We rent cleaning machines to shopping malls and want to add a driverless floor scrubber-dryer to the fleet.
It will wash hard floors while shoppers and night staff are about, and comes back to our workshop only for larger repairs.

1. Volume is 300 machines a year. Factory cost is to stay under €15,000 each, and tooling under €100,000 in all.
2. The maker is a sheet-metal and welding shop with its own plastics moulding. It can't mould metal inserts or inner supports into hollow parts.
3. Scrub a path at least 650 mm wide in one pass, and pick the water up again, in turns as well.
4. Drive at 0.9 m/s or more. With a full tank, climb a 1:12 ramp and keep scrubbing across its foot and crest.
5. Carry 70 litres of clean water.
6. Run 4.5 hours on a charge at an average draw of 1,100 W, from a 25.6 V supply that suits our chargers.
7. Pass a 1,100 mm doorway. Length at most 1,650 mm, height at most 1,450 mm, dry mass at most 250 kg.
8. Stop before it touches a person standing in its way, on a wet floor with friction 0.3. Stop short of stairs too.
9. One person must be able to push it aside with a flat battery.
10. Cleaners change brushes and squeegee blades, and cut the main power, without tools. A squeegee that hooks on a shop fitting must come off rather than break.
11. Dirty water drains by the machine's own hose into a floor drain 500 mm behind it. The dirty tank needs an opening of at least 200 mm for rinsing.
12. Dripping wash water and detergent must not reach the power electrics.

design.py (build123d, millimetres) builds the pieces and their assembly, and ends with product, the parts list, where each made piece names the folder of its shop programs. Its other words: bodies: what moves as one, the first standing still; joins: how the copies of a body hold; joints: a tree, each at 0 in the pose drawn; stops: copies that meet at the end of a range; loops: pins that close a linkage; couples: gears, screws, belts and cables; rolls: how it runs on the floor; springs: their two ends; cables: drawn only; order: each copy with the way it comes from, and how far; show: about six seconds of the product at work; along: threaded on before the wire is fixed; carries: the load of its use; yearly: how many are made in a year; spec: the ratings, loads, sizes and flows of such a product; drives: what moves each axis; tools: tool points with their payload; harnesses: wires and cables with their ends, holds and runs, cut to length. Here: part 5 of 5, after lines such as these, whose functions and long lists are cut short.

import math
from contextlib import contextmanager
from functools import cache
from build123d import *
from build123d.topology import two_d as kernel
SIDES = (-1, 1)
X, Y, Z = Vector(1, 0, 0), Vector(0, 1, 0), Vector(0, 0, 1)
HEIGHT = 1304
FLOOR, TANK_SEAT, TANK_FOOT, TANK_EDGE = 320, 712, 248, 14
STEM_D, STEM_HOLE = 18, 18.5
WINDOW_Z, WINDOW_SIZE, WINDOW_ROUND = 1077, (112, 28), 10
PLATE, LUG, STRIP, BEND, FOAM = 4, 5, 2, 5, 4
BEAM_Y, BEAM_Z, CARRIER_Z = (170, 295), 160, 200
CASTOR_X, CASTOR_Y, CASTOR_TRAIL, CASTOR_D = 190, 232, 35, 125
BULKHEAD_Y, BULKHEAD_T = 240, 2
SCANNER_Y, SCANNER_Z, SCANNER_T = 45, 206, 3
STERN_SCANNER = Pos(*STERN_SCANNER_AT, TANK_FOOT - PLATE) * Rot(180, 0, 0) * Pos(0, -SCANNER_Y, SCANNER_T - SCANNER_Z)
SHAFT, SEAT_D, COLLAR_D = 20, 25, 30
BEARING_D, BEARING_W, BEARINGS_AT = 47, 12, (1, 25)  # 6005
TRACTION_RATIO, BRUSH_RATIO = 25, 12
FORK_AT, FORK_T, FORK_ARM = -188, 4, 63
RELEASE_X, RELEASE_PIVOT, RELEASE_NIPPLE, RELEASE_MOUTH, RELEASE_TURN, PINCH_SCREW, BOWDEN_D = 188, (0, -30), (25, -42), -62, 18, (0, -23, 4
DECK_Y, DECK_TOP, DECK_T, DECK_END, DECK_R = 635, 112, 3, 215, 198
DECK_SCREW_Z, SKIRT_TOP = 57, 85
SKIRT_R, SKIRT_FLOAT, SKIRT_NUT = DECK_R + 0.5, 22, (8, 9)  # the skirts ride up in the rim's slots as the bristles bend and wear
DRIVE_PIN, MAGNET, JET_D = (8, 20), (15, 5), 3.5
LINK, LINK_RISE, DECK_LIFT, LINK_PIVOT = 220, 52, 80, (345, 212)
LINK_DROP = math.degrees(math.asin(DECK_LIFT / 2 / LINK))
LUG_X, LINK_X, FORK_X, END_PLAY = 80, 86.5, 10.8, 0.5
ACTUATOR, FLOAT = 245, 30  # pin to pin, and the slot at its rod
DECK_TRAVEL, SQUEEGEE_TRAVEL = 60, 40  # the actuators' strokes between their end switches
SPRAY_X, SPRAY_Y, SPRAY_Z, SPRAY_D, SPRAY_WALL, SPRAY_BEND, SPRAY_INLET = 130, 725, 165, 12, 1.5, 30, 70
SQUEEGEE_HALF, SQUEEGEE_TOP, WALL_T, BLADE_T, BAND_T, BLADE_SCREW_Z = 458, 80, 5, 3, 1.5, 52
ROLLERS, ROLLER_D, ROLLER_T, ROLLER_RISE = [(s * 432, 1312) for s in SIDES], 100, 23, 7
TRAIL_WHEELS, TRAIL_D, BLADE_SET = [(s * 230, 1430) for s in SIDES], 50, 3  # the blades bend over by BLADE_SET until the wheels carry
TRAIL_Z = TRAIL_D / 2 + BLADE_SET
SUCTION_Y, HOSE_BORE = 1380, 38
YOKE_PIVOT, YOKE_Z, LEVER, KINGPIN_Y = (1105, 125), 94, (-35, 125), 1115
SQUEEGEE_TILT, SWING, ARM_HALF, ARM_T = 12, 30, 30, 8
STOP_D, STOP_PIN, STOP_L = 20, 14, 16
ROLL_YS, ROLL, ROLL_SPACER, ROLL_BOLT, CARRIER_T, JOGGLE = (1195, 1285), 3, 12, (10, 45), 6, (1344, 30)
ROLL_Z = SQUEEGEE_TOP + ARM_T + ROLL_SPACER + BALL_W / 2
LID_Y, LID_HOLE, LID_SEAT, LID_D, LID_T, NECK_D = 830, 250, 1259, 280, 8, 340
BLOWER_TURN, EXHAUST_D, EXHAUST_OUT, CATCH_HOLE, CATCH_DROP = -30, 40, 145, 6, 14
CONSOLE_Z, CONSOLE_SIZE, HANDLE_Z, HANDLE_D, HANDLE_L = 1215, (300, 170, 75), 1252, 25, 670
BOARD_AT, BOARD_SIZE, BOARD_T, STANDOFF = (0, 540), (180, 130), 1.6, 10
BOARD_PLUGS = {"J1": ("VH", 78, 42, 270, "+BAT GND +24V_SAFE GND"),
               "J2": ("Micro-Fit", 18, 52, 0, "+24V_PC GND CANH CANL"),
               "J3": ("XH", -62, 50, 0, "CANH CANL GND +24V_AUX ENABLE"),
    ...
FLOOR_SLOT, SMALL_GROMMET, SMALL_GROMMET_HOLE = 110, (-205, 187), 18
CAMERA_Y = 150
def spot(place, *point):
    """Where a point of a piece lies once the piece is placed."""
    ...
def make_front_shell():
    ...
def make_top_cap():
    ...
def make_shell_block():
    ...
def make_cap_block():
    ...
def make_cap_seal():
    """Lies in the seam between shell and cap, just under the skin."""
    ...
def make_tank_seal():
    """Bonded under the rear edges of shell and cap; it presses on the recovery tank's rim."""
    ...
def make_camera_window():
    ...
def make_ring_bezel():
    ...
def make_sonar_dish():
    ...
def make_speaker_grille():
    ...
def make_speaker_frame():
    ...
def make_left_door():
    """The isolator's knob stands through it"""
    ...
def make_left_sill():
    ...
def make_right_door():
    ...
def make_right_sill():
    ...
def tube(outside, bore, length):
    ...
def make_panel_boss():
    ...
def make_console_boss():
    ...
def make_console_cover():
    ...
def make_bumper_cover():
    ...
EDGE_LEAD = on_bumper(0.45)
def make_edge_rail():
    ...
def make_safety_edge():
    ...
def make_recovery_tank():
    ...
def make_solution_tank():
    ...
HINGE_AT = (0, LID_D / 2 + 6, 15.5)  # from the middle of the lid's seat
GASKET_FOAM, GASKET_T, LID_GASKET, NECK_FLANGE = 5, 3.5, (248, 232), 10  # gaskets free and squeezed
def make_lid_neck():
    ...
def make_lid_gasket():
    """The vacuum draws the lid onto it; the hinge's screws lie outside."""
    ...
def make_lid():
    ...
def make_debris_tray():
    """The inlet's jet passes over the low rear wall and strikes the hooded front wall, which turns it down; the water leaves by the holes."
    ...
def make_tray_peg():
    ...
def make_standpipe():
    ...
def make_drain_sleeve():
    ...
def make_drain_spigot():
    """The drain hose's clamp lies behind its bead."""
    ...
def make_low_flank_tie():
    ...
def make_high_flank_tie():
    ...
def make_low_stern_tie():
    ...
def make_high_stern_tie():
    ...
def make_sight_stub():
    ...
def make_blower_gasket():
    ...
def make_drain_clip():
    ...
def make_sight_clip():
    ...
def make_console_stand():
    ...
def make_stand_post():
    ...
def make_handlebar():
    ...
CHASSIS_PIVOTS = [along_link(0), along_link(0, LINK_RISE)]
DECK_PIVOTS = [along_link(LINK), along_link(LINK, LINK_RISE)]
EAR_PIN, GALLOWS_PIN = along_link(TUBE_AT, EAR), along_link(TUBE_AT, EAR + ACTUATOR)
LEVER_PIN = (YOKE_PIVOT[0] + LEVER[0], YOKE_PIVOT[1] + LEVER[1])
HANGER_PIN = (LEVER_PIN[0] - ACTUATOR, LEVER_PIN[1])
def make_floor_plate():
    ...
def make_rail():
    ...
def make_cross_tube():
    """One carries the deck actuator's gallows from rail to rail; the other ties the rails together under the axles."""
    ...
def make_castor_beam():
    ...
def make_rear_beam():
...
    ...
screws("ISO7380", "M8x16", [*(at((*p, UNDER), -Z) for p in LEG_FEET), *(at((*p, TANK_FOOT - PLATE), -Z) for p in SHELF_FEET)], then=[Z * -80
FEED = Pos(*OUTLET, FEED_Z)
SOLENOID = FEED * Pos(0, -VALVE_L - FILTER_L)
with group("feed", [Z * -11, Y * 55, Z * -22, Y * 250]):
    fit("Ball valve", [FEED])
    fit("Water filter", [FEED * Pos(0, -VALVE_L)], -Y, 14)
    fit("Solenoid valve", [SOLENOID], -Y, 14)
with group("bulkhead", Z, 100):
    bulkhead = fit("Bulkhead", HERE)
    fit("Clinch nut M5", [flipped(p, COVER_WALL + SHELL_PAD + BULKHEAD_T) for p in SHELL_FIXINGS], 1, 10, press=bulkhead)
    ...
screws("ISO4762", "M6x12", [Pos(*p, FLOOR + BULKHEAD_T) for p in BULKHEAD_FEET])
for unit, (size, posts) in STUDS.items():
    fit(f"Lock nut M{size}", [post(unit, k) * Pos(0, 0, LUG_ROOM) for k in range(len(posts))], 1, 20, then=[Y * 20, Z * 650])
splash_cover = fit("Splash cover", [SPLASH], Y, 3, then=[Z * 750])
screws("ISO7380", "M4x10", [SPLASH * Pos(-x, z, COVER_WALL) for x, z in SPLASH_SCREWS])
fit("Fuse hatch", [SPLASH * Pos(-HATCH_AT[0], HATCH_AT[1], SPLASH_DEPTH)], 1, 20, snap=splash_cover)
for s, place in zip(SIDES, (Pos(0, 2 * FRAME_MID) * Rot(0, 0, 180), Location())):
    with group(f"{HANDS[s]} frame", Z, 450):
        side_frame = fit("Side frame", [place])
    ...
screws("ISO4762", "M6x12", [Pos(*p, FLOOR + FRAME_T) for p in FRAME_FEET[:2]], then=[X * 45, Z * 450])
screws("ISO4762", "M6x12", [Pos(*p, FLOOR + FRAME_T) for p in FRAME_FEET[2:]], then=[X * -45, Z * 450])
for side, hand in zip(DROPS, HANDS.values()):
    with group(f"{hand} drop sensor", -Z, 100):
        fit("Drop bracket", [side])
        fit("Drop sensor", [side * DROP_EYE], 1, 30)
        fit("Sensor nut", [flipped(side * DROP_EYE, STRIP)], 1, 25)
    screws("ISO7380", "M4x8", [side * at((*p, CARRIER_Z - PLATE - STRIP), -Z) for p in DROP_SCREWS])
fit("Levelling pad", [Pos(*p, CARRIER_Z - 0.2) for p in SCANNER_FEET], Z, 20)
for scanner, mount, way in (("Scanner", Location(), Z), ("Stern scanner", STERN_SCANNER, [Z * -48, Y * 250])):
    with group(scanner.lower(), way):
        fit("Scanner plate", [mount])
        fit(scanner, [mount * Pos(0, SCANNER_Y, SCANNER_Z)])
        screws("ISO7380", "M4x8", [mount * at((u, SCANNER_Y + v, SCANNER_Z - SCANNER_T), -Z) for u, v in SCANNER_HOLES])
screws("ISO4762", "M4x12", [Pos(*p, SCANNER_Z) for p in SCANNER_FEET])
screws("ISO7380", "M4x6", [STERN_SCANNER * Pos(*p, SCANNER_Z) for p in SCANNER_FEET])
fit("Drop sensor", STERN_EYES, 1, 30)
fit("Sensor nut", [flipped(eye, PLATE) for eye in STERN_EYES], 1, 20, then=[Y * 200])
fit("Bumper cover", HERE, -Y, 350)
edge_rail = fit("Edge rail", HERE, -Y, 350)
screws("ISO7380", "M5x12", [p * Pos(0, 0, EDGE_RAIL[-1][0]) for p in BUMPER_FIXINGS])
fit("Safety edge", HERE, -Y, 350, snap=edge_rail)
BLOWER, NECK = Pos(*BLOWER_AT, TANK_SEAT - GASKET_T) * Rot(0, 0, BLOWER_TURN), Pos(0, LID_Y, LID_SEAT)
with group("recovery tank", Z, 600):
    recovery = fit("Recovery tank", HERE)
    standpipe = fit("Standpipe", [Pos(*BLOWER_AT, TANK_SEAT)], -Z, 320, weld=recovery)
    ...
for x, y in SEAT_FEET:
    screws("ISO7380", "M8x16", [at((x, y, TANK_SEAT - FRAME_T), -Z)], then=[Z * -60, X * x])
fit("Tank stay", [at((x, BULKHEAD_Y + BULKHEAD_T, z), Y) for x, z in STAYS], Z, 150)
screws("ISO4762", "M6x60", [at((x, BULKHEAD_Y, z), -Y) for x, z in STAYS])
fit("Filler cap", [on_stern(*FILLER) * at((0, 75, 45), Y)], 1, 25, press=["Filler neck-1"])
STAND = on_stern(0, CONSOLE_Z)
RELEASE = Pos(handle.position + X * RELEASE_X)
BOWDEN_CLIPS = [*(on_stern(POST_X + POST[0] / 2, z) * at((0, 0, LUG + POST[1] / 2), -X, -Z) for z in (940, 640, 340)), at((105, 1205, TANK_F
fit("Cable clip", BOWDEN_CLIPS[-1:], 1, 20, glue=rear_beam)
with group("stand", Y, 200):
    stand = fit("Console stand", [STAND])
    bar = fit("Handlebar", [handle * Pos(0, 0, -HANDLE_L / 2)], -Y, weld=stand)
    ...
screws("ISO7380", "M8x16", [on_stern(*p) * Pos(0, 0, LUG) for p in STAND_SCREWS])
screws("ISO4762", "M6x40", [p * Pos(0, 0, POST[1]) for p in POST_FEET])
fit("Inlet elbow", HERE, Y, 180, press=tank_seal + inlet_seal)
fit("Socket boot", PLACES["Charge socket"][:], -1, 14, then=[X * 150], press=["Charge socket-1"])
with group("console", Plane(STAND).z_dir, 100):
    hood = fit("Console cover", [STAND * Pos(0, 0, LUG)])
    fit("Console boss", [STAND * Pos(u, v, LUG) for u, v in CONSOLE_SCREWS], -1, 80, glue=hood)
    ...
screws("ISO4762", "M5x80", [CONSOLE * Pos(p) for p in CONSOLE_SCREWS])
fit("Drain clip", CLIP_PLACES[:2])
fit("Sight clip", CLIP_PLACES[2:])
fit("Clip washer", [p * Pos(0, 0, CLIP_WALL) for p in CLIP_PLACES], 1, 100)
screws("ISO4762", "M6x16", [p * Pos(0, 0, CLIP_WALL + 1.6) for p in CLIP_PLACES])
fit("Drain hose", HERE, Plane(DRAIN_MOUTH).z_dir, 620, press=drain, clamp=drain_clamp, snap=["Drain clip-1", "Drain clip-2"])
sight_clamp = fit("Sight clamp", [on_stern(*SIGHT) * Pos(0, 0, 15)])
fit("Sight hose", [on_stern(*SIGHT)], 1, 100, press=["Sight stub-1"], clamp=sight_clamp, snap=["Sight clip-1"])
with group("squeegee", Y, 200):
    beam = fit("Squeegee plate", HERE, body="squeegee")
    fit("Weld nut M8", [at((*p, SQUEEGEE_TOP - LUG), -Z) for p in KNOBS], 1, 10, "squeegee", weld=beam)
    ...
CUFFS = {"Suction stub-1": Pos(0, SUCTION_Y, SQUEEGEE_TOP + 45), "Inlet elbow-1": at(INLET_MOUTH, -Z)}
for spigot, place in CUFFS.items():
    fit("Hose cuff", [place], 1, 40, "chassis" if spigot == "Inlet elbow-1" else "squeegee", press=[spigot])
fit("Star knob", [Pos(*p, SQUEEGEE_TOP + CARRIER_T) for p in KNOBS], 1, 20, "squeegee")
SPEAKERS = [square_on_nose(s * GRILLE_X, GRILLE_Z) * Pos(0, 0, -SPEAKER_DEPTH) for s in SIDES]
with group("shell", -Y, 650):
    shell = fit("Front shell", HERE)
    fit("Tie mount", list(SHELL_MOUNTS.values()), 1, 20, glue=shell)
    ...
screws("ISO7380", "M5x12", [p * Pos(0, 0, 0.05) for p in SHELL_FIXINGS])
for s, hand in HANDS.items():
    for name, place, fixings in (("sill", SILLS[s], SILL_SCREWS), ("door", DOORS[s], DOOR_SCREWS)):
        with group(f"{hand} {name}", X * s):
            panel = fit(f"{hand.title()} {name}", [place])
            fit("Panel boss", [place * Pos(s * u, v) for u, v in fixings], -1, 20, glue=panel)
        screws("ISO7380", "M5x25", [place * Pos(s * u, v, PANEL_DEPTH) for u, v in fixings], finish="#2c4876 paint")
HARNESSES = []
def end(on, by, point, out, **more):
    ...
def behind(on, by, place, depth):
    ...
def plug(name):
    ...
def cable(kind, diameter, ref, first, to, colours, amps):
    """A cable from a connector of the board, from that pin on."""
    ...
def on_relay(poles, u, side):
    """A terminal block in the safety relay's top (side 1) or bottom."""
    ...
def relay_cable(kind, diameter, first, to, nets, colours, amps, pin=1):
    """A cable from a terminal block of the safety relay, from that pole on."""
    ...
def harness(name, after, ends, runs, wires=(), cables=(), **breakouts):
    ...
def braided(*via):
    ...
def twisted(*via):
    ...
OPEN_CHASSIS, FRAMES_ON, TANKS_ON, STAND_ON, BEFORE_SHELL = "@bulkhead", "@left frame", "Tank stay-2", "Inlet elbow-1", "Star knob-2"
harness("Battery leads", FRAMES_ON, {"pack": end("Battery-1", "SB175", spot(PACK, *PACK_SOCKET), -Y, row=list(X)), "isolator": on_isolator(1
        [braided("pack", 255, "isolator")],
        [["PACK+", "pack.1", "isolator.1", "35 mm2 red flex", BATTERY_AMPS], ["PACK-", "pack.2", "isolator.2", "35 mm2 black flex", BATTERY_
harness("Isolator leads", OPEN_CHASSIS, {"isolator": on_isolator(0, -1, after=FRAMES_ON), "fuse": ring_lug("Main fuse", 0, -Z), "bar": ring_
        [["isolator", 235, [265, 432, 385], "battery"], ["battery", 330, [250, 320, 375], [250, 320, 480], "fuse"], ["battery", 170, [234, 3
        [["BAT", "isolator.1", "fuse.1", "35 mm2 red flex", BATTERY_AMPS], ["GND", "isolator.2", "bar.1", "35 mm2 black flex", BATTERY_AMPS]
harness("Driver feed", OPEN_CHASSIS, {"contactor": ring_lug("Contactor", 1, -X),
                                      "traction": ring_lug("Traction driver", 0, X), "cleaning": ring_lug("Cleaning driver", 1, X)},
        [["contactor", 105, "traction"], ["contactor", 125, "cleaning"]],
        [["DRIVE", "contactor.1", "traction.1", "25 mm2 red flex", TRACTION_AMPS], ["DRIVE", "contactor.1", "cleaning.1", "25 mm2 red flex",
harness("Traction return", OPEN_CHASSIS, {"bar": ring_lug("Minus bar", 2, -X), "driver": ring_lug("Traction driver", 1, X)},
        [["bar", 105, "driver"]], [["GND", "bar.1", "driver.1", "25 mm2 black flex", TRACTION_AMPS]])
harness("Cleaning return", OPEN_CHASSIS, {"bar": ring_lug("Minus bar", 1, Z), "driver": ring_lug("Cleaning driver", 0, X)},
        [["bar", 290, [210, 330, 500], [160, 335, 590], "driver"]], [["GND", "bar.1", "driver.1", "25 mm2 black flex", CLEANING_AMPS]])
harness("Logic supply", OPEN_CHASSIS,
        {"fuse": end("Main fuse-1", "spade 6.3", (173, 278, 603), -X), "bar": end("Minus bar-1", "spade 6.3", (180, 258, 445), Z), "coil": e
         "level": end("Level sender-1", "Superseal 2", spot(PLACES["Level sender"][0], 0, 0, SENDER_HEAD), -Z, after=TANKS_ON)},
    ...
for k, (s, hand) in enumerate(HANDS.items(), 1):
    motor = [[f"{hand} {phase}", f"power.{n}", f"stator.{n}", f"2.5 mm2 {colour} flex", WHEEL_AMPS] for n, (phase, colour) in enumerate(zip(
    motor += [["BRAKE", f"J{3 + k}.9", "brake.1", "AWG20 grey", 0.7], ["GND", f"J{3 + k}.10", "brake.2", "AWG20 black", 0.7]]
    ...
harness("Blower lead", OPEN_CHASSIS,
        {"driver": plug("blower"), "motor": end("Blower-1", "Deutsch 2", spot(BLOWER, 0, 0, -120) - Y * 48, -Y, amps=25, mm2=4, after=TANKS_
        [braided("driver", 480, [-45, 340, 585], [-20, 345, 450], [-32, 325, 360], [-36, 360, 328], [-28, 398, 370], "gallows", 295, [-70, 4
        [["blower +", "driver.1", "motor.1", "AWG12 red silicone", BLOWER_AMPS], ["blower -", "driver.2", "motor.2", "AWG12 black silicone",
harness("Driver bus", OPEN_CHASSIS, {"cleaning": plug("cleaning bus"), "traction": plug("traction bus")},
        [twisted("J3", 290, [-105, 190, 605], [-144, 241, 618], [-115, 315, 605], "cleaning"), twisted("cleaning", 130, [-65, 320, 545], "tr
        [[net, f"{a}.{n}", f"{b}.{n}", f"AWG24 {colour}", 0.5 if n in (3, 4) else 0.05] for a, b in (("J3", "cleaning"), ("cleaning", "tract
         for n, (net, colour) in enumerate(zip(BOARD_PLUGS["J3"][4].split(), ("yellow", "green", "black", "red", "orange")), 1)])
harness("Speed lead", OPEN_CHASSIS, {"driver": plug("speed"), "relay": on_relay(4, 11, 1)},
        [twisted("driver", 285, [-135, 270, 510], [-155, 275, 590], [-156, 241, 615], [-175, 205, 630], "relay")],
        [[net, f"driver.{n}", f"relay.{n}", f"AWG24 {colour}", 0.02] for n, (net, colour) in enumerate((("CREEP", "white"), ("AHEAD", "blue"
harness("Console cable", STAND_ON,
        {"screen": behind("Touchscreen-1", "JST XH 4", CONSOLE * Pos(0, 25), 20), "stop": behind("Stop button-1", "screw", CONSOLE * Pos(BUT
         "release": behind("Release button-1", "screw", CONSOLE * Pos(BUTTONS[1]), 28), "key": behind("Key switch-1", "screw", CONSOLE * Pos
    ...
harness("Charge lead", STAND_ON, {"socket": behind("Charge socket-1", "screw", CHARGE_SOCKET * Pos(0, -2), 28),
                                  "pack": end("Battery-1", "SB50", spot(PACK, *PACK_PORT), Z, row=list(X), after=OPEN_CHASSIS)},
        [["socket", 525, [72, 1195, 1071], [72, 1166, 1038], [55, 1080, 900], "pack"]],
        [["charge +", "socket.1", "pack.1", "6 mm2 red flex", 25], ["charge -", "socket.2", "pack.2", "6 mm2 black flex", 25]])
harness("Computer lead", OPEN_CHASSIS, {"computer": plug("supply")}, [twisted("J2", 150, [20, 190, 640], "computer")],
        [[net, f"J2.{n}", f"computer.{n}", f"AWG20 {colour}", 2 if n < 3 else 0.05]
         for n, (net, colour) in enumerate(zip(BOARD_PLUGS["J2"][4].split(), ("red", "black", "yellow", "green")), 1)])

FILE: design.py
harness("Safety lead", OPEN_CHASSIS, {"relay": end("Safety relay-1", "pluggable 3.81 17", (-182.5, 195, 530), X, row=list(Z))}, [braided("J7", 120, [-105, 180, 528], "relay")],
        [[net, f"J7.{n}", f"relay.{n}", {1: "AWG22 red", 2: "AWG22 black", 9: "AWG20 orange", 10: "AWG20 orange"}.get(n, "AWG24 yellow"), 4.5 if n in (9, 10) else 0.1]
         for n, net in enumerate(BOARD_PLUGS["J7"][4].split()[:-1], 1)])
DROP_ENDS = [behind(f"Drop sensor-{k}", "lead", place, 22) for k, place in enumerate(PLACES["Drop sensor"], 1)]
EDGE_PLUG = (-62, 65, CARRIER_Z - PLATE - 7.5)  # clipped under the carrier, so that the bumper comes off with its edge
harness("Edge lead", BEFORE_SHELL, {"edge": behind("Safety edge-1", "lead", EDGE_LEAD, -6),
                                    "plug": end("Bumper carrier-1", "Superseal 2", EDGE_PLUG, -Y, row=list(X), mates="Bumper lead.edge", fitted_in_place=True)},
        [["edge", 76, "plug"]],
        cables=[{"kind": "2x0.34 cable", "d": 4, "from": "edge", "to": "plug", "cores": [["EDGE_A", "1", "1", "brown", 0.01], ["EDGE_B", "2", "2", "white", 0.01]]}])
harness("Bumper lead", BEFORE_SHELL, {"scanner": end("Scanner-1", "JST XH 6", (-25, SCANNER_Y, SCANNER_Z + 12), -X), "drop": DROP_ENDS[0], "relay": on_relay(2, 11, -1),
                                      "edge": end("Bumper carrier-1", "Superseal 2", EDGE_PLUG, Y, row=list(X), mates="Edge lead.plug")},
        [["scanner", 85, "carrier middle", 76, "y"], ["edge", 125, [-88, 118, 197], [-75, 138, 225], "y"], ["drop", 165, [-140, 100, 170], [-148, 130, 208], "carrier 1", 88, "y"],
         braided("y", 285, [-35, 150, 420], "J10"), ["y", 305, [-85, 140, 335], [-185, 170, 400], "relay"]],
        cables=[cable("4x0.25 cable", 4.4, "J10", 1, "scanner", "red black yellow green", 0.2), cable("2x0.34 cable", 4, "J10", 5, "edge", "brown white", 0.01),
                cable("3x0.25 cable", 4, "J10", 7, "drop", "brown blue black", 0.03), relay_cable("2x0.34 cable", 4, 1, "scanner", "FIELD_FAST FIELD_CREEP", "brown white", 0.01, pin=5)],
        y=((-55, 148, 255), Z))
harness("Left drop lead", BEFORE_SHELL, {"drop": DROP_ENDS[1]},
        [["drop", 165, [140, 100, 170], [148, 130, 208], "carrier 2", 370, [55, 148, 255], [30, 150, 420], "J11"]],
        cables=[cable("3x0.25 cable", 4, "J11", 1, "drop", "brown blue black", 0.03)])
harness("Stern lead", "Safety edge-1",
        {"scanner": end("Stern scanner-1", "lead", spot(STERN_SCANNER, -25, SCANNER_Y, SCANNER_Z + 12), -X), "right": DROP_ENDS[2], "left": DROP_ENDS[3], "relay": on_relay(10, -11, -1)},
        [["left", 95, [245, 1165, 238], "shelf 1", 117, "shelf 2", 117, "shelf 3", 117, "shelf 4", 85, "y"], ["right", 95, [-250, 1180, 236], "y"], ["scanner", 175, [-165, 1195, 230], "y"],
         braided("y", 95, "flank 1", 120, "flank 2", 132, "flank 3", 143, "flank 4", 143, "flank 5", 142, "flank 6", 142, "flank 7", 267, [*SMALL_GROMMET, FLOOR], "relay")],
        cables=[relay_cable("4x0.25 cable", 4.4, 1, "scanner", "+24V_AUX GND STERN_A STERN_B", "red black yellow green", 0.15),
                *(relay_cable("3x0.25 cable", 4, first, hand, f"+24V_AUX GND DROP_REAR_{hand.upper()}", "brown blue black", 0.03) for first, hand in zip((5, 8), HANDS.values()))],
        y=((-225, 1135, 232), -Y))
harness("Scanner network", BEFORE_SHELL, {"scanner": end("Scanner-1", "lead", (12, SCANNER_Y + 25, SCANNER_Z + 18), Y), "computer": plug("network")},
        [["scanner", 335, [100, 135, 310], [190, 200, 345], "riser 1", 87, "riser 2", 111, "riser 3", 123, "riser 4", 140, [185, 220, 755], "computer"]],
        cables=[{"kind": "Cat6", "d": 5.5, "from": "scanner", "to": "computer"}])
harness("Depth camera lead", BEFORE_SHELL, {"camera": end("Depth camera-1", "USB-C", (50, CAMERA_Y + 35, WINDOW_Z), X, row=list(Y)), "computer": plug("depth")},
        [["camera", 160, [105, 205, 1050], "mast", 120, "computer"]], cables=[{"kind": "USB cable", "d": 4, "from": "camera", "to": "computer", "amps": 0.6}])
SERVICE_LOOP = 650  # the shell stands on the floor ahead of the bumper while its three leads are plugged or pulled
harness("Small camera lead", BEFORE_SHELL, {"camera": behind("Small camera-1", "lead", PLACES["Small camera"][0], 22), "computer": plug("camera")},
        [["camera", 150, [-25, 160, 895], "nose 6", SERVICE_LOOP, [-170, 140, 830], [-205, 155, 600], [-235, 190, 590], [-190, 215, 730], "camera loop", 230, [-100, 222, 930], "computer"]],
        cables=[{"kind": "USB cable", "d": 3.2, "from": "camera", "to": "computer", "amps": 0.2}])
harness("Speaker leads", BEFORE_SHELL, {"audio": plug("audio"), **{hand: behind(f"Speaker-{k}", "solder", SPEAKERS[k - 1], 32) for k, hand in enumerate(HANDS.values(), 1)}},
        [twisted("audio", 110, "speaker loop", SERVICE_LOOP, [-140, 170, 680], [-105, 135, 520], [-70, 115, 520], [-50, 110, 830], "nose 5"),
         twisted("nose 5", 230, [-110, 135, 705], "right"), twisted("nose 5", 300, [100, 135, 715], "left")],
        [[f"{hand} speaker {pole}", f"audio.{2 * k + n}", f"{hand}.{n}", f"AWG24 {colour}", 0.8] for k, hand in enumerate(HANDS.values())
         for n, pole, colour in ((1, "+", "red"), (2, "-", "black"))])
harness("Solution hose", OPEN_CHASSIS, {"valve": end("Solenoid valve-1", "fitting", spot(SOLENOID, 0, -SOLENOID_L, 0), -Y),
                                        "deck": end("Spray nipple-1", "fitting", (SPRAY_INLET, SPRAY_Y + SPRAY_D / 2 + 30, SPRAY_Z), Y)},
        [["valve", 325, "deck"]], cables=[{"kind": "PVC hose 16x12", "d": 16, "from": "valve", "to": "deck"}])
harness("Suction hose", BEFORE_SHELL,
        {name: end(on, "fitting", spot(CUFFS[on], 0, 0, 25), Plane(CUFFS[on]).z_dir, drawn=f"Hose cuff-{k}") for k, (name, on) in enumerate(zip(("squeegee", "tank"), CUFFS), 1)},
        [["squeegee", 900, [0, 1420, 500], "tank"]], cables=[{"kind": "black PU spiral hose 44x38", "d": 44, "from": "squeegee", "to": "tank"}])
SONAR_CHAIN = [("Large", 4), ("Large", 1), ("Large", 3), ("Large", 2), ("Small", 2), ("Small", 1), ("Small", 3)]
harness("Sonar chain", BEFORE_SHELL,
        {f"s{n}": behind(f"{size} sonar-{k}", "JST PH 3", PLACES[f"{size} sonar"][k - 1], 22) for n, (size, k) in enumerate(SONAR_CHAIN, 1)},
        [twisted("J9", 320, [150, 185, 530], [245, 210, 640], "sonar loop", SERVICE_LOOP, [250, 205, 740], [200, 160, 590], [130, 140, 590], [75, 125, 820], "nose 1",
                 290, [230, 190, 790], "s1"),
         twisted("s1", 265, [215, 150, 750], "nose 4", 170, "s2"), twisted("s2", 170, "nose 3", 265, [-215, 150, 750], "s3"), twisted("s3", 260, [-235, 150, 640], "nose 2", 80, "s4"),
         twisted("s4", 265, "s5"), twisted("s5", 250, "s6"), twisted("s6", 250, "s7")],
        [[net, f"s{k}.{n}" if k else f"J9.{n}", f"s{k + 1}.{n}", f"AWG26 {colour}", 0.15] for k in range(len(SONAR_CHAIN))
         for n, (net, colour) in enumerate(zip(BOARD_PLUGS["J9"][4].split(), ("red", "white", "black")), 1)])


# ---------------------------------------------------------------- joints
def hinge(name, on, moves, point, axis, travel=None, **more):
    return {"name": name, "type": "hinge", "on": on, "moves": moves, "at": list(point), "axis": list(axis), **({"range": travel} if travel else {}), **more}


def stroke(pivot, pin, base, angle):
    """How far an actuator draws in, and how far it leans, while its lever turns through an angle."""
    moved = Vector(pivot) + (Vector(pin) - Vector(pivot)).rotate(Axis.Z, angle) - Vector(base)
    return ACTUATOR - moved.length, (Vector(pin) - Vector(base)).get_signed_angle(moved, Z)


DECK_TURN = 2 * LINK_DROP
DECK_STROKE, DECK_LEAN = stroke(LINK_PIVOT, EAR_PIN, GALLOWS_PIN, DECK_TURN)
SQUEEGEE_STROKE, SQUEEGEE_LEAN = stroke(YOKE_PIVOT, LEVER_PIN, HANGER_PIN, SQUEEGEE_TILT)
LID_AXIS = spot(NECK, *HINGE_AT)
LID_REST = spot(STAND, 0, CONSOLE_SIZE[1] / 2, 0) - LID_AXIS
LID_OPEN = 180 - math.degrees(math.atan2(LID_REST.Z, LID_REST.Y) - math.asin((HINGE_AT[2] - GASKET_T - LID_T) / LID_REST.length))
# At 0 new bristles and blades just touch the floor. At work each rod runs right out into its slot, so that the tool's weight lies on the floor and
# follows it: the squeegee 38 down and 40 up, the deck 38 down and 18 up, which takes a 1:12 ramp with new or worn brushes.
JOINTS = [
    hinge("deck actuator", "chassis", "deck actuator", (0, *GALLOWS_PIN), X),
    {**hinge("deck lift", "deck actuator", "deck actuator rod", (0, *EAR_PIN), Z, [DECK_STROKE - DECK_TRAVEL, DECK_STROKE]), "type": "slide"},
    hinge("lift arm", "chassis", "lift arm", (0, *LINK_PIVOT), X),
    hinge("deck level", "lift arm", "deck", (0, *DECK_PIVOTS[0]), X),
    hinge("squeegee actuator", "chassis", "squeegee actuator", (0, *HANGER_PIN), X),
    {**hinge("squeegee lift", "squeegee actuator", "squeegee actuator rod", (0, *LEVER_PIN), -Y, [SQUEEGEE_STROKE - SQUEEGEE_TRAVEL, SQUEEGEE_STROKE]), "type": "slide"},
    hinge("yoke", "chassis", "yoke", (0, *YOKE_PIVOT), X),
    hinge("squeegee swing", "yoke", "swing arm", (0, KINGPIN_Y, BOSS_TOP), Z, [-SWING, SWING], holds_by="load"),
    hinge("squeegee roll", "swing arm", "squeegee", (0, ROLL_YS[1], ROLL_Z), Y, [-ROLL, ROLL], holds_by="load", after={"squeegee lift": SQUEEGEE_STROKE}),
    hinge("brake release", "chassis", "release lever", spot(RELEASE, RELEASE_PIVOT[0], 0, RELEASE_PIVOT[1]), -Y, [0, RELEASE_TURN], holds_by="hand"),
    hinge("lid", "chassis", "lid", LID_AXIS, -X, [0, LID_OPEN], holds_by="hand")]
LOOPS = [{"between": ["deck actuator rod", "lift arm"], "at": [0, *EAR_PIN], "axis": list(X)},
         {"between": ["squeegee actuator rod", "yoke"], "at": [0, *LEVER_PIN], "axis": list(X)}]
DRIVES = [{"joint": "deck lift", "by": ["Actuator case-1", "Actuator rod-1"], "rated": 1500, "peak": 1800, "speed": 8, "brake": True},
          {"joint": "squeegee lift", "by": ["Light actuator case-1", "Light actuator rod-1"], "rated": 500, "peak": 600, "speed": 8, "brake": True}]

COUPLES, ROLLING, SKIRT_STOPS, FORK_RATIO = [], [], [], RELEASE_NIPPLE[0] / (2 * FORK_ARM)
for k, (s, hand) in enumerate(HANDS.items(), 1):
    wheel, brush, castor = f"{hand} wheel", f"{hand} brush", f"{hand} castor"
    JOINTS += [hinge(wheel, "chassis", wheel, spot(AXLES[s], 0, 0, 20), X),
               hinge(f"{wheel} rotor", "chassis", f"{wheel} rotor", spot(AXLES[s], 0, 0, -120), X),
               hinge(f"{hand} release fork", "chassis", f"{hand} release fork", spot(AXLES[s], 0, 44, FORK_AT), Z * s, [0, RELEASE_TURN * FORK_RATIO]),
               hinge(brush, "deck", brush, spot(BRUSHES[s], 0, 0, DECK_TOP), Z * -s),
               hinge(f"{brush} rotor", "deck", f"{brush} rotor", spot(BRUSHES[s], 0, 0, DECK_TOP + 140), Z * -s),
               hinge(castor, "chassis", castor, (s * CASTOR_X, CASTOR_Y, BEAM_Z - 17), Z),
               hinge(f"{castor} wheel", castor, f"{castor} wheel", (s * CASTOR_X, CASTOR_Y + CASTOR_TRAIL, CASTOR_D / 2), X),
               hinge(f"{hand} link", "chassis", f"{hand} link", (s * LINK_X, *CHASSIS_PIVOTS[1]), X),
               hinge(f"{hand} wall roller", "squeegee", f"{hand} wall roller", (*ROLLERS[k - 1], SQUEEGEE_TOP + 15), Z),
               hinge(f"{hand} trail wheel", "squeegee", f"{hand} trail wheel", (*TRAIL_WHEELS[k - 1], TRAIL_Z), X),
               hinge(f"{hand} skirt", "deck", f"{hand} skirt", (s * (DECK_END + DECK_R), DECK_Y, DECK_SCREW_Z), Z, [0, SKIRT_FLOAT], type="slide", holds_by="load")]
    SKIRT_STOPS += [{"joint": f"{hand} skirt", "at": rise, "between": [f"Sleeve nut-{5 * k}", f"Deck rim-{k}"]} for rise in (0, SKIRT_FLOAT)]
    LOOPS.append({"between": [f"{hand} link", "deck"], "at": [s * LINK_X, *DECK_PIVOTS[1]], "axis": list(X)})
    COUPLES += [{"follows": f"{wheel} rotor", "drive": wheel, "ratio": TRACTION_RATIO, "between": [f"Traction rotor-{k}", f"Traction output-{k}"], "unit": True},
                {"follows": f"{brush} rotor", "drive": brush, "ratio": BRUSH_RATIO, "between": [f"Brush rotor-{k}", f"Brush output-{k}"], "unit": True},
                {"follows": f"{hand} release fork", "drive": "brake release", "ratio": FORK_RATIO, "cable": True}]
    DRIVES += [{"joint": wheel, "by": [f"Traction stator-{k}", f"Traction rotor-{k}"], "rated": 30, "peak": 60, "speed": 480, "brake": True},
               {"joint": brush, "by": [f"Brush stator-{k}", f"Brush rotor-{k}"], "rated": 18, "peak": 30, "speed": 1080}]
    ROLLING += [[wheel, f"Drive wheel-{k}"], [f"{castor} wheel", f"Castor wheel-{k}"]]
SHEATH = [["chassis", spot(RELEASE, RELEASE_NIPPLE[0], 0, RELEASE_MOUTH), -Z], ["chassis", (140, 1262, 1060), (-3, 1, -3)],
          *(["chassis", spot(clip, 0, 0, BOWDEN_D), Plane(clip).y_dir] for clip in BOWDEN_CLIPS[:-1]), ["chassis", (88, 1290, 242), (1, -2, -1.5)],
          ["chassis", spot(BOWDEN_CLIPS[-1], 0, 0, BOWDEN_D), -Y], ["chassis", (150, 1105, 175), (0, -1, -1)],
          ["left release fork", spot(AXLES[1], FORK_ARM, 0, FORK_AT + FORK_T / 2), -X]]
BOWDEN = [{"d": BOWDEN_D, "finish": "black rubber", "through": SHEATH},
          {"d": 1.6, "finish": "stainless steel", "through": [["release lever", spot(RELEASE, RELEASE_NIPPLE[0], 0, RELEASE_NIPPLE[1]), -Z], *SHEATH,
                                                              ["right release fork", spot(AXLES[-1], FORK_ARM, 0, FORK_AT + FORK_T / 2), -X]]}]


def placed(name, piece):
    return [place * piece for place in PLACES[name]]


if __name__ == "__main__":
    assembly = Compound(children=[
        *placed("Floor plate", make_floor_plate()),  # Floor plate
        *placed("Clinch nut M5", make_clinch_nut(5)),  # Clinch nut M5
        *placed("Weld nut M6", make_weld_nut(6)),  # Weld nut M6
        *placed("Rail", make_rail()),  # Rail
        *placed("Cross tube", make_cross_tube()),  # Cross tube
        *placed("Castor beam", make_castor_beam()),  # Castor beam
        *placed("Rear beam", make_rear_beam()),  # Rear beam
        *placed("Bumper carrier", make_bumper_carrier()),  # Bumper carrier
        *placed("Link lug", make_link_lug()),  # Link lug
        *placed("Link brace", make_link_brace()),  # Link brace
        *placed("Yoke lug", make_yoke_lug()),  # Yoke lug
        *placed("Actuator hanger", make_actuator_hanger()),  # Actuator hanger
        *placed("Gallows", make_gallows()),  # Gallows
        *placed("Battery stop", make_battery_stop()),  # Battery stop
        *placed("Oval grommet", make_oval_grommet()),  # Oval grommet
        *placed("Small grommet", make_small_grommet()),  # Small grommet
        *placed("Traction gearbox", make_traction_gearbox()),  # Traction gearbox
        *placed("Traction stator", make_traction_stator()),  # Traction stator
        *placed("Traction brake", make_traction_brake()),  # Traction brake
        *placed("Release fork", make_release_fork()),  # Release fork
        *placed("Traction encoder", make_traction_encoder()),  # Traction encoder
        *placed("Traction rotor", make_traction_rotor()),  # Traction rotor
        *placed("Traction output", make_traction_output()),  # Traction output
        *placed("Bearing housing", make_bearing_housing()),  # Bearing housing
        *placed("Bearing outer", bearing_ring(32.1, BEARING_D)),  # Bearing outer
        *placed("Bearing inner", bearing_ring(32, SEAT_D)),  # Bearing inner
        *placed("Bearing spacer", make_bearing_spacer()),  # Bearing spacer
        *placed("Lip seal", make_lip_seal()),  # Lip seal
        *placed("Axle", make_axle()),  # Axle
        *placed("Seal sleeve", make_seal_sleeve()),  # Seal sleeve
        *placed("Key", make_key()),  # Key
        *placed("Cap screw M8x30", make_screw("ISO4762", 8, 30)),  # Cap screw M8x30
        *placed("Castor plate", make_castor_plate()),  # Castor plate
        *placed("Castor fork", make_castor_fork()),  # Castor fork
        *placed("Castor wheel", make_castor_wheel()),  # Castor wheel
        *placed("Button screw M8x20", make_screw("ISO7380", 8, 20)),  # Button screw M8x20
        *placed("Lock nut M8", make_nut("ISO7040", 8)),  # Lock nut M8
        *placed("Torque tube", make_torque_tube()),  # Torque tube
        *placed("Lift ear", make_lift_ear()),  # Lift ear
        *placed("Lower link", make_lower_link()),  # Lower link
        *placed("Link web", make_link_web()),  # Link web
        *placed("Long bush", make_long_bush()),  # Long bush
        *placed("Lower rod", make_lower_rod()),  # Lower rod
        *placed("Lift link", make_lift_link()),  # Lift link
        *placed("Bush", make_bush()),  # Bush
        *placed("Pivot rod", make_pivot_rod()),  # Pivot rod
        *placed("Rod clip", make_clip(9, 18.5, 1.1)),  # Rod clip
        *placed("Actuator case", make_actuator_case()),  # Actuator case
        *placed("Actuator rod", make_actuator_rod()),  # Actuator rod
        *placed("Clevis pin", make_clevis_pin()),  # Clevis pin
        *placed("Pin clip", make_clip(8, 16, 1)),  # Pin clip
        *placed("Yoke", make_yoke()),  # Yoke
        *placed("Kingpin", make_kingpin()),  # Kingpin
        *placed("Stop pin", make_stop_pin()),  # Stop pin
        *placed("Yoke lever", make_yoke_lever()),  # Yoke lever
        *placed("Swing stop", tube(STOP_D, STOP_PIN - 1, STOP_L)),  # Swing stop
        *placed("Swing arm", make_swing_arm()),  # Swing arm
        *placed("Swing boss", make_swing_boss()),  # Swing boss
        *placed("Spring post", make_spring_post()),  # Spring post
        *placed("Roll bolt", make_roll_bolt()),  # Roll bolt
        *placed("Nut M10", make_nut("ISO4032", 10)),  # Nut M10
        *placed("Roll spacer", tube(16, 10.5, ROLL_SPACER)),  # Roll spacer
        *placed("Squeegee carrier", make_squeegee_carrier()),  # Squeegee carrier
        *placed("Roll race", make_roll_race()),  # Roll race
        *placed("Roll ball", make_roll_ball()),  # Roll ball
        *placed("Lock nut M10", make_nut("ISO7040", 10)),  # Lock nut M10
        *placed("Centring spring", make_centring_spring()),  # Centring spring
        *placed("Kingpin bush", make_kingpin_bush()),  # Kingpin bush
        *placed("Kingpin washer", tube(24, 13, 2.5)),  # Kingpin washer
        *placed("Light actuator case", make_actuator_case()),  # Light actuator case
        *placed("Light actuator rod", make_actuator_rod()),  # Light actuator rod
        *placed("Drive wheel", make_drive_wheel()),  # Drive wheel
        *placed("Wheel washer", tube(30, 17, 3)),  # Wheel washer
        *placed("Wheel nut", make_nut("ISO7040", 16)),  # Wheel nut
        *placed("Deck plate", make_deck_plate()),  # Deck plate
        *placed("Deck rim", make_deck_rim()),  # Deck rim
        *placed("Deck lug", make_deck_lug()),  # Deck lug
        *placed("Deck brace", make_deck_brace()),  # Deck brace
        *placed("Spray pipe", make_spray_pipe()),  # Spray pipe
        *placed("Spray nipple", make_spray_nipple()),  # Spray nipple
        *placed("Spray jet", make_spray_jet()),  # Spray jet
        *placed("Deck skirt", make_deck_skirt()),  # Deck skirt
        *placed("Skirt band", make_skirt_band()),  # Skirt band
        *placed("Sleeve nut", make_sleeve_nut()),  # Sleeve nut
        *placed("Button screw M5x10", make_screw("ISO7380", 5, 10)),  # Button screw M5x10
        *placed("Brush output", make_brush_output()),  # Brush output
        *placed("Brush gearbox", make_brush_gearbox()),  # Brush gearbox
        *placed("Brush stator", make_brush_stator()),  # Brush stator
        *placed("Brush rotor", make_brush_rotor()),  # Brush rotor
        *placed("Button screw M8x16", make_screw("ISO7380", 8, 16)),  # Button screw M8x16
        *placed("Brush hub", make_brush_hub()),  # Brush hub
        *placed("Drive pin", make_drive_pin()),  # Drive pin
        *placed("Magnet", dowel(*MAGNET)),  # Magnet
        *placed("Hub washer", tube(23, 8.4, 4)),  # Hub washer
        *placed("Lock washer", tube(13.5, 8.7, 2)),  # Lock washer
        *placed("Cap screw M8x20", make_screw("ISO4762", 8, 20)),  # Cap screw M8x20
        *placed("Brush ring", make_brush_ring()),  # Brush ring
        *placed("Brush", make_brush()),  # Brush
        *placed("Battery", make_battery()),  # Battery
        *placed("Battery strap", make_battery_strap()),  # Battery strap
        *placed("Battery pad", make_battery_pad()),  # Battery pad
        *placed("Cap screw M6x12", make_screw("ISO4762", 6, 12)),  # Cap screw M6x12
        *placed("Tie mount", make_tie_mount()),  # Tie mount
        *placed("Solution tank", make_solution_tank()),  # Solution tank
        *placed("Drain sleeve", make_drain_sleeve()),  # Drain sleeve
        *placed("Low flank tie", make_low_flank_tie()),  # Low flank tie
        *placed("High flank tie", make_high_flank_tie()),  # High flank tie
        *placed("Low stern tie", make_low_stern_tie()),  # Low stern tie
        *placed("High stern tie", make_high_stern_tie()),  # High stern tie
        *placed("Filler neck", make_filler_neck()),  # Filler neck
        *placed("Sight stub", make_sight_stub()),  # Sight stub
        *placed("Tank boss", make_tank_boss()),  # Tank boss
        *placed("Insert body M8", make_insert_body(8)),  # Insert body M8
        *placed("Tank insert M8", make_insert(8)),  # Tank insert M8
        *placed("Insert body M6", make_insert_body(6)),  # Insert body M6
        *placed("Tank insert M6", make_insert(6)),  # Tank insert M6
        *placed("Tank plug", make_tank_plug()),  # Tank plug
        *placed("Flank buffer", make_buffer(48, 18, 12)),  # Flank buffer
        *placed("Level sender", make_level_sender()),  # Level sender
        *placed("Level transmitter", make_level_transmitter()),  # Level transmitter
        *placed("Ball valve", make_ball_valve()),  # Ball valve
        *placed("Water filter", make_water_filter()),  # Water filter
        *placed("Solenoid valve", make_solenoid_valve()),  # Solenoid valve
        *placed("Bulkhead", make_bulkhead()),  # Bulkhead
        *placed("Clinch nut M4", make_clinch_nut(4)),  # Clinch nut M4
        *placed("Shell pad", tube(18, 5.5, SHELL_PAD + 0.4)),  # Shell pad
        *placed("Standoff", tube(4.2, 3, STANDOFF + BULKHEAD_T)),  # Standoff
        *placed("Grommet 2", make_grommet(2)),  # Grommet 2
        *placed("Traction driver", make_unit("Traction driver")),  # Traction driver
        *placed("Button screw M4x8", make_screw("ISO7380", 4, 8)),  # Button screw M4x8
        *placed("Cleaning driver", make_unit("Cleaning driver")),  # Cleaning driver
        *placed("Main fuse", make_unit("Main fuse")),  # Main fuse
        *placed("Contactor", make_unit("Contactor")),  # Contactor
        *placed("Minus bar", make_unit("Minus bar")),  # Minus bar
        *placed("Computer", make_unit("Computer")),  # Computer
        *placed("Safety relay", make_unit("Safety relay")),  # Safety relay
        *placed("Fuse link", make_fuse_link()),  # Fuse link
        *placed("Control board", make_control_board()),  # Control board
        *placed("Button screw M3x6", make_screw("ISO7380", 3, 6)),  # Button screw M3x6
        *placed("Camera bracket", make_camera_bracket()),  # Camera bracket
        *placed("Depth camera", make_depth_camera()),  # Depth camera
        *placed("Side frame", make_side_frame()),  # Side frame
        *placed("Lock nut M6", make_nut("ISO7040", 6)),  # Lock nut M6
        *placed("Cover seal", make_cover_seal()),  # Cover seal
        *placed("Splash cover", make_splash_cover()),  # Splash cover
        *placed("Fuse hatch", make_fuse_hatch()),  # Fuse hatch
        *placed("Isolator", make_isolator()),  # Isolator
        *placed("Isolator knob", make_isolator_knob()),  # Isolator knob
        *placed("Drop bracket", make_drop_bracket()),  # Drop bracket
        *placed("Drop sensor", make_drop_sensor()),  # Drop sensor
        *placed("Levelling pad", tube(14, 4.5, 3.4)),  # Levelling pad
        *placed("Scanner plate", make_scanner_plate()),  # Scanner plate
        *placed("Scanner", make_scanner()),  # Scanner
        *placed("Cap screw M4x12", make_screw("ISO4762", 4, 12)),  # Cap screw M4x12
        *placed("Stern scanner", make_scanner()),  # Stern scanner
        *placed("Button screw M4x6", make_screw("ISO7380", 4, 6)),  # Button screw M4x6
        *placed("Bumper cover", make_bumper_cover()),  # Bumper cover
        *placed("Edge rail", make_edge_rail()),  # Edge rail
        *placed("Button screw M5x12", make_screw("ISO7380", 5, 12)),  # Button screw M5x12
        *placed("Safety edge", make_safety_edge()),  # Safety edge
        *placed("Recovery tank", make_recovery_tank()),  # Recovery tank
        *placed("Standpipe", make_standpipe()),  # Standpipe
        *placed("Lid neck", make_lid_neck()),  # Lid neck
        *placed("Pipe seal", make_pipe_seal()),  # Pipe seal
        *placed("Float valve", make_float_valve()),  # Float valve
        *placed("Float ball", make_float_ball()),  # Float ball
        *placed("Tray peg", make_tray_peg()),  # Tray peg
        *placed("Debris tray", make_debris_tray()),  # Debris tray
        *placed("Blower gasket", make_blower_gasket()),  # Blower gasket
        *placed("Blower spacer", tube(12, 6.4, GASKET_T)),  # Blower spacer
        *placed("Blower", make_blower()),  # Blower
        *placed("Cap screw M6x20", make_screw("ISO4762", 6, 20)),  # Cap screw M6x20
        *placed("Exhaust clamp", make_hose_clamp(EXHAUST_D + 6)),  # Exhaust clamp
        *placed("Exhaust elbow", make_exhaust_elbow()),  # Exhaust elbow
        *placed("Muffler", make_muffler()),  # Muffler
        *placed("Exhaust hose", make_exhaust_hose()),  # Exhaust hose
        *placed("Lid", make_lid()),  # Lid
        *placed("Lid gasket", make_lid_gasket()),  # Lid gasket
        *placed("Hinge base", make_hinge_base()),  # Hinge base
        *placed("Hinge leaf", make_hinge_leaf()),  # Hinge leaf
        *placed("Tapping screw 4.2x13", make_screw("TAPPING", 4.2, 13)),  # Tapping screw 4.2x13
        *placed("Button screw M4x10", make_screw("ISO7380", 4, 10)),  # Button screw M4x10
        *placed("Tank stay", make_tank_stay()),  # Tank stay
        *placed("Cap screw M6x60", make_screw("ISO4762", 6, 60)),  # Cap screw M6x60
        *placed("Drain spigot", make_drain_spigot()),  # Drain spigot
        *placed("Drain clip", make_drain_clip()),  # Drain clip
        *placed("Sight clip", make_sight_clip()),  # Sight clip
        *placed("Clip washer", tube(18, 6.4, 1.6)),  # Clip washer
        *placed("Cap screw M6x16", make_screw("ISO4762", 6, 16)),  # Cap screw M6x16
        *placed("Drain clamp", make_hose_clamp(HOSE_BORE + 6)),  # Drain clamp
        *placed("Drain hose", make_drain_hose()),  # Drain hose
        *placed("Sight clamp", make_hose_clamp(26)),  # Sight clamp
        *placed("Sight hose", make_sight_hose()),  # Sight hose
        *placed("Filler cap", make_filler_cap()),  # Filler cap
        *placed("Console stand", make_console_stand()),  # Console stand
        *placed("Handlebar", make_handlebar()),  # Handlebar
        *placed("Stand post", make_stand_post()),  # Stand post
        *placed("Lever clamp", make_lever_clamp()),  # Lever clamp
        *placed("Release lever", make_release_lever()),  # Release lever
        *placed("Cable clip", make_cable_clip()),  # Cable clip
        *placed("Cap screw M6x40", make_screw("ISO4762", 6, 40)),  # Cap screw M6x40
        *placed("Handle grip", make_handle_grip()),  # Handle grip
        *placed("Grommet 5", make_grommet(5)),  # Grommet 5
        *placed("Charge socket", make_charge_socket()),  # Charge socket
        *placed("Panel nut", make_nut("panel", 22)),  # Panel nut
        *placed("Inlet elbow", make_inlet_elbow()),  # Inlet elbow
        *placed("Socket boot", make_socket_boot()),  # Socket boot
        *placed("Console cover", make_console_cover()),  # Console cover
        *placed("Console boss", make_console_boss()),  # Console boss
        *placed("Touchscreen", make_touchscreen()),  # Touchscreen
        *placed("Stop button", make_stop_button()),  # Stop button
        *placed("Release button", make_release_button()),  # Release button
        *placed("Key switch", make_key_switch()),  # Key switch
        *placed("Cap screw M5x80", make_screw("ISO4762", 5, 80)),  # Cap screw M5x80
        *placed("Squeegee plate", make_squeegee_plate()),  # Squeegee plate
        *placed("Weld nut M8", make_weld_nut(8)),  # Weld nut M8
        *placed("Roller post", make_roller_post()),  # Roller post
        *placed("Suction stub", make_suction_stub()),  # Suction stub
        *placed("Rear wall", make_rear_wall()),  # Rear wall
        *placed("Front wall", make_front_wall()),  # Front wall
        *placed("Rear blade", make_rear_blade()),  # Rear blade
        *placed("Rear band", make_rear_band()),  # Rear band
        *placed("Front blade", make_front_blade()),  # Front blade
        *placed("Front band", make_front_band()),  # Front band
        *placed("Thumb screw", make_thumb_screw()),  # Thumb screw
        *placed("Wall roller", make_wall_roller()),  # Wall roller
        *placed("Trail fork", make_trail_fork()),  # Trail fork
        *placed("Trail wheel", make_trail_wheel()),  # Trail wheel
        *placed("Nut M8", make_nut("ISO4032", 8)),  # Nut M8
        *placed("Hose cuff", make_hose_cuff()),  # Hose cuff
        *placed("Star knob", make_star_knob()),  # Star knob
        *placed("Front shell", make_front_shell()),  # Front shell
        *placed("Camera window", make_camera_window()),  # Camera window
        *placed("Ring bezel", make_ring_bezel()),  # Ring bezel
        *placed("Sonar dish", make_sonar_dish()),  # Sonar dish
        *placed("Speaker frame", make_speaker_frame()),  # Speaker frame
        *placed("Speaker grille", make_speaker_grille()),  # Speaker grille
        *placed("Speaker", make_speaker()),  # Speaker
        *placed("Small sonar", make_small_sonar()),  # Small sonar
        *placed("Sensor seal", tube(24, STEM_D, 3)),  # Sensor seal
        *placed("Sensor nut", make_nut("panel", STEM_D)),  # Sensor nut
        *placed("Large sonar", make_large_sonar()),  # Large sonar
        *placed("Small camera", make_small_camera()),  # Small camera
        *placed("Top cap", make_top_cap()),  # Top cap
        *placed("Cap seal", make_cap_seal()),  # Cap seal
        *placed("Tank seal", make_tank_seal()),  # Tank seal
        *placed("Cap block", make_cap_block()),  # Cap block
        *placed("Shell block", make_shell_block()),  # Shell block
        *placed("Tapping screw 4.2x25", make_screw("TAPPING", 4.2, 25)),  # Tapping screw 4.2x25
        *placed("Right sill", make_right_sill()),  # Right sill
        *placed("Panel boss", make_panel_boss()),  # Panel boss
        *placed("Button screw M5x25", make_screw("ISO7380", 5, 25)),  # Button screw M5x25
        *placed("Right door", make_right_door()),  # Right door
        *placed("Left sill", make_left_sill()),  # Left sill
        *placed("Left door", make_left_door()),  # Left door
    ])

product = {
    "name": "Autonomous floor scrubber",
    "yearly": 300,
    "pieces": PIECES,
    "bodies": BODIES,
    "joins": JOINS,
    "joints": JOINTS,
    "loops": LOOPS,
    "couples": COUPLES,
    "drives": DRIVES,
    "stops": [{"joint": "squeegee swing", "at": s * -SWING, "between": ["Swing arm-1", f"Swing stop-{k}"]} for k, s in enumerate(SIDES, 1)]
    + [{"joint": "squeegee roll", "at": s * ROLL, "between": ["Squeegee carrier-1", f"Spring post-{k}"]} for k, s in enumerate(SIDES, 1)]
    + [{"joint": "lid", "at": LID_OPEN, "between": ["Lid-1", "Console stand-1"]}] + SKIRT_STOPS,
    "springs": [{"copy": f"Centring spring-{k}", "from": ["yoke", place.position], "to": ["swing arm", spot(place, 0, 0, SPRING_L)]} for k, place in enumerate(SPRINGS, 1)],
    "tools": [{"on": "Solution tank-1", "at": [0, 1094, 569], "payload_kg": 70}],  # the middle of the clean water
    "rolls": {"along": [0, -1, 0], "wheels": ROLLING},
    "order": ORDER,
    "harnesses": HARNESSES,
    "cables": BOWDEN,
    "carries": [{"on": ["Solution tank-1"], "newtons": 700}, {"on": ["Recovery tank-1"], "newtons": 600}],
    "show": [{"move": {"deck lift": DECK_STROKE, "squeegee lift": SQUEEGEE_STROKE}, "seconds": 1},
             {"move": {"deck lift": 0, "squeegee lift": 0, "left brush": 360, "right brush": 360}, "seconds": 1},
             {"move": {"roll": 700, "left brush": 1980, "right brush": 1980, "squeegee swing": 18}, "seconds": 1.5, "steady": True},
             {"move": {"roll": 1400, "left brush": 3600, "right brush": 3600, "squeegee swing": -18}, "seconds": 1.5, "steady": True},
             {"move": {"roll": 1850, "left brush": 4680, "right brush": 4680, "squeegee swing": 0}, "seconds": 1, "steady": True}],
    "spec": {"grams": 242000, "size": [None, None, HEIGHT], "volts": 25.6, "watts": 1100, "run_hours": 4.5,
             "flows": [{"of": "water", "bar": 0.08, "bore": 5, "in": spot(FEED, 0, 0, VALVE_RISE + 8), "out": spot(SOLENOID, 0, 2 - SOLENOID_L, 0)}]},
}
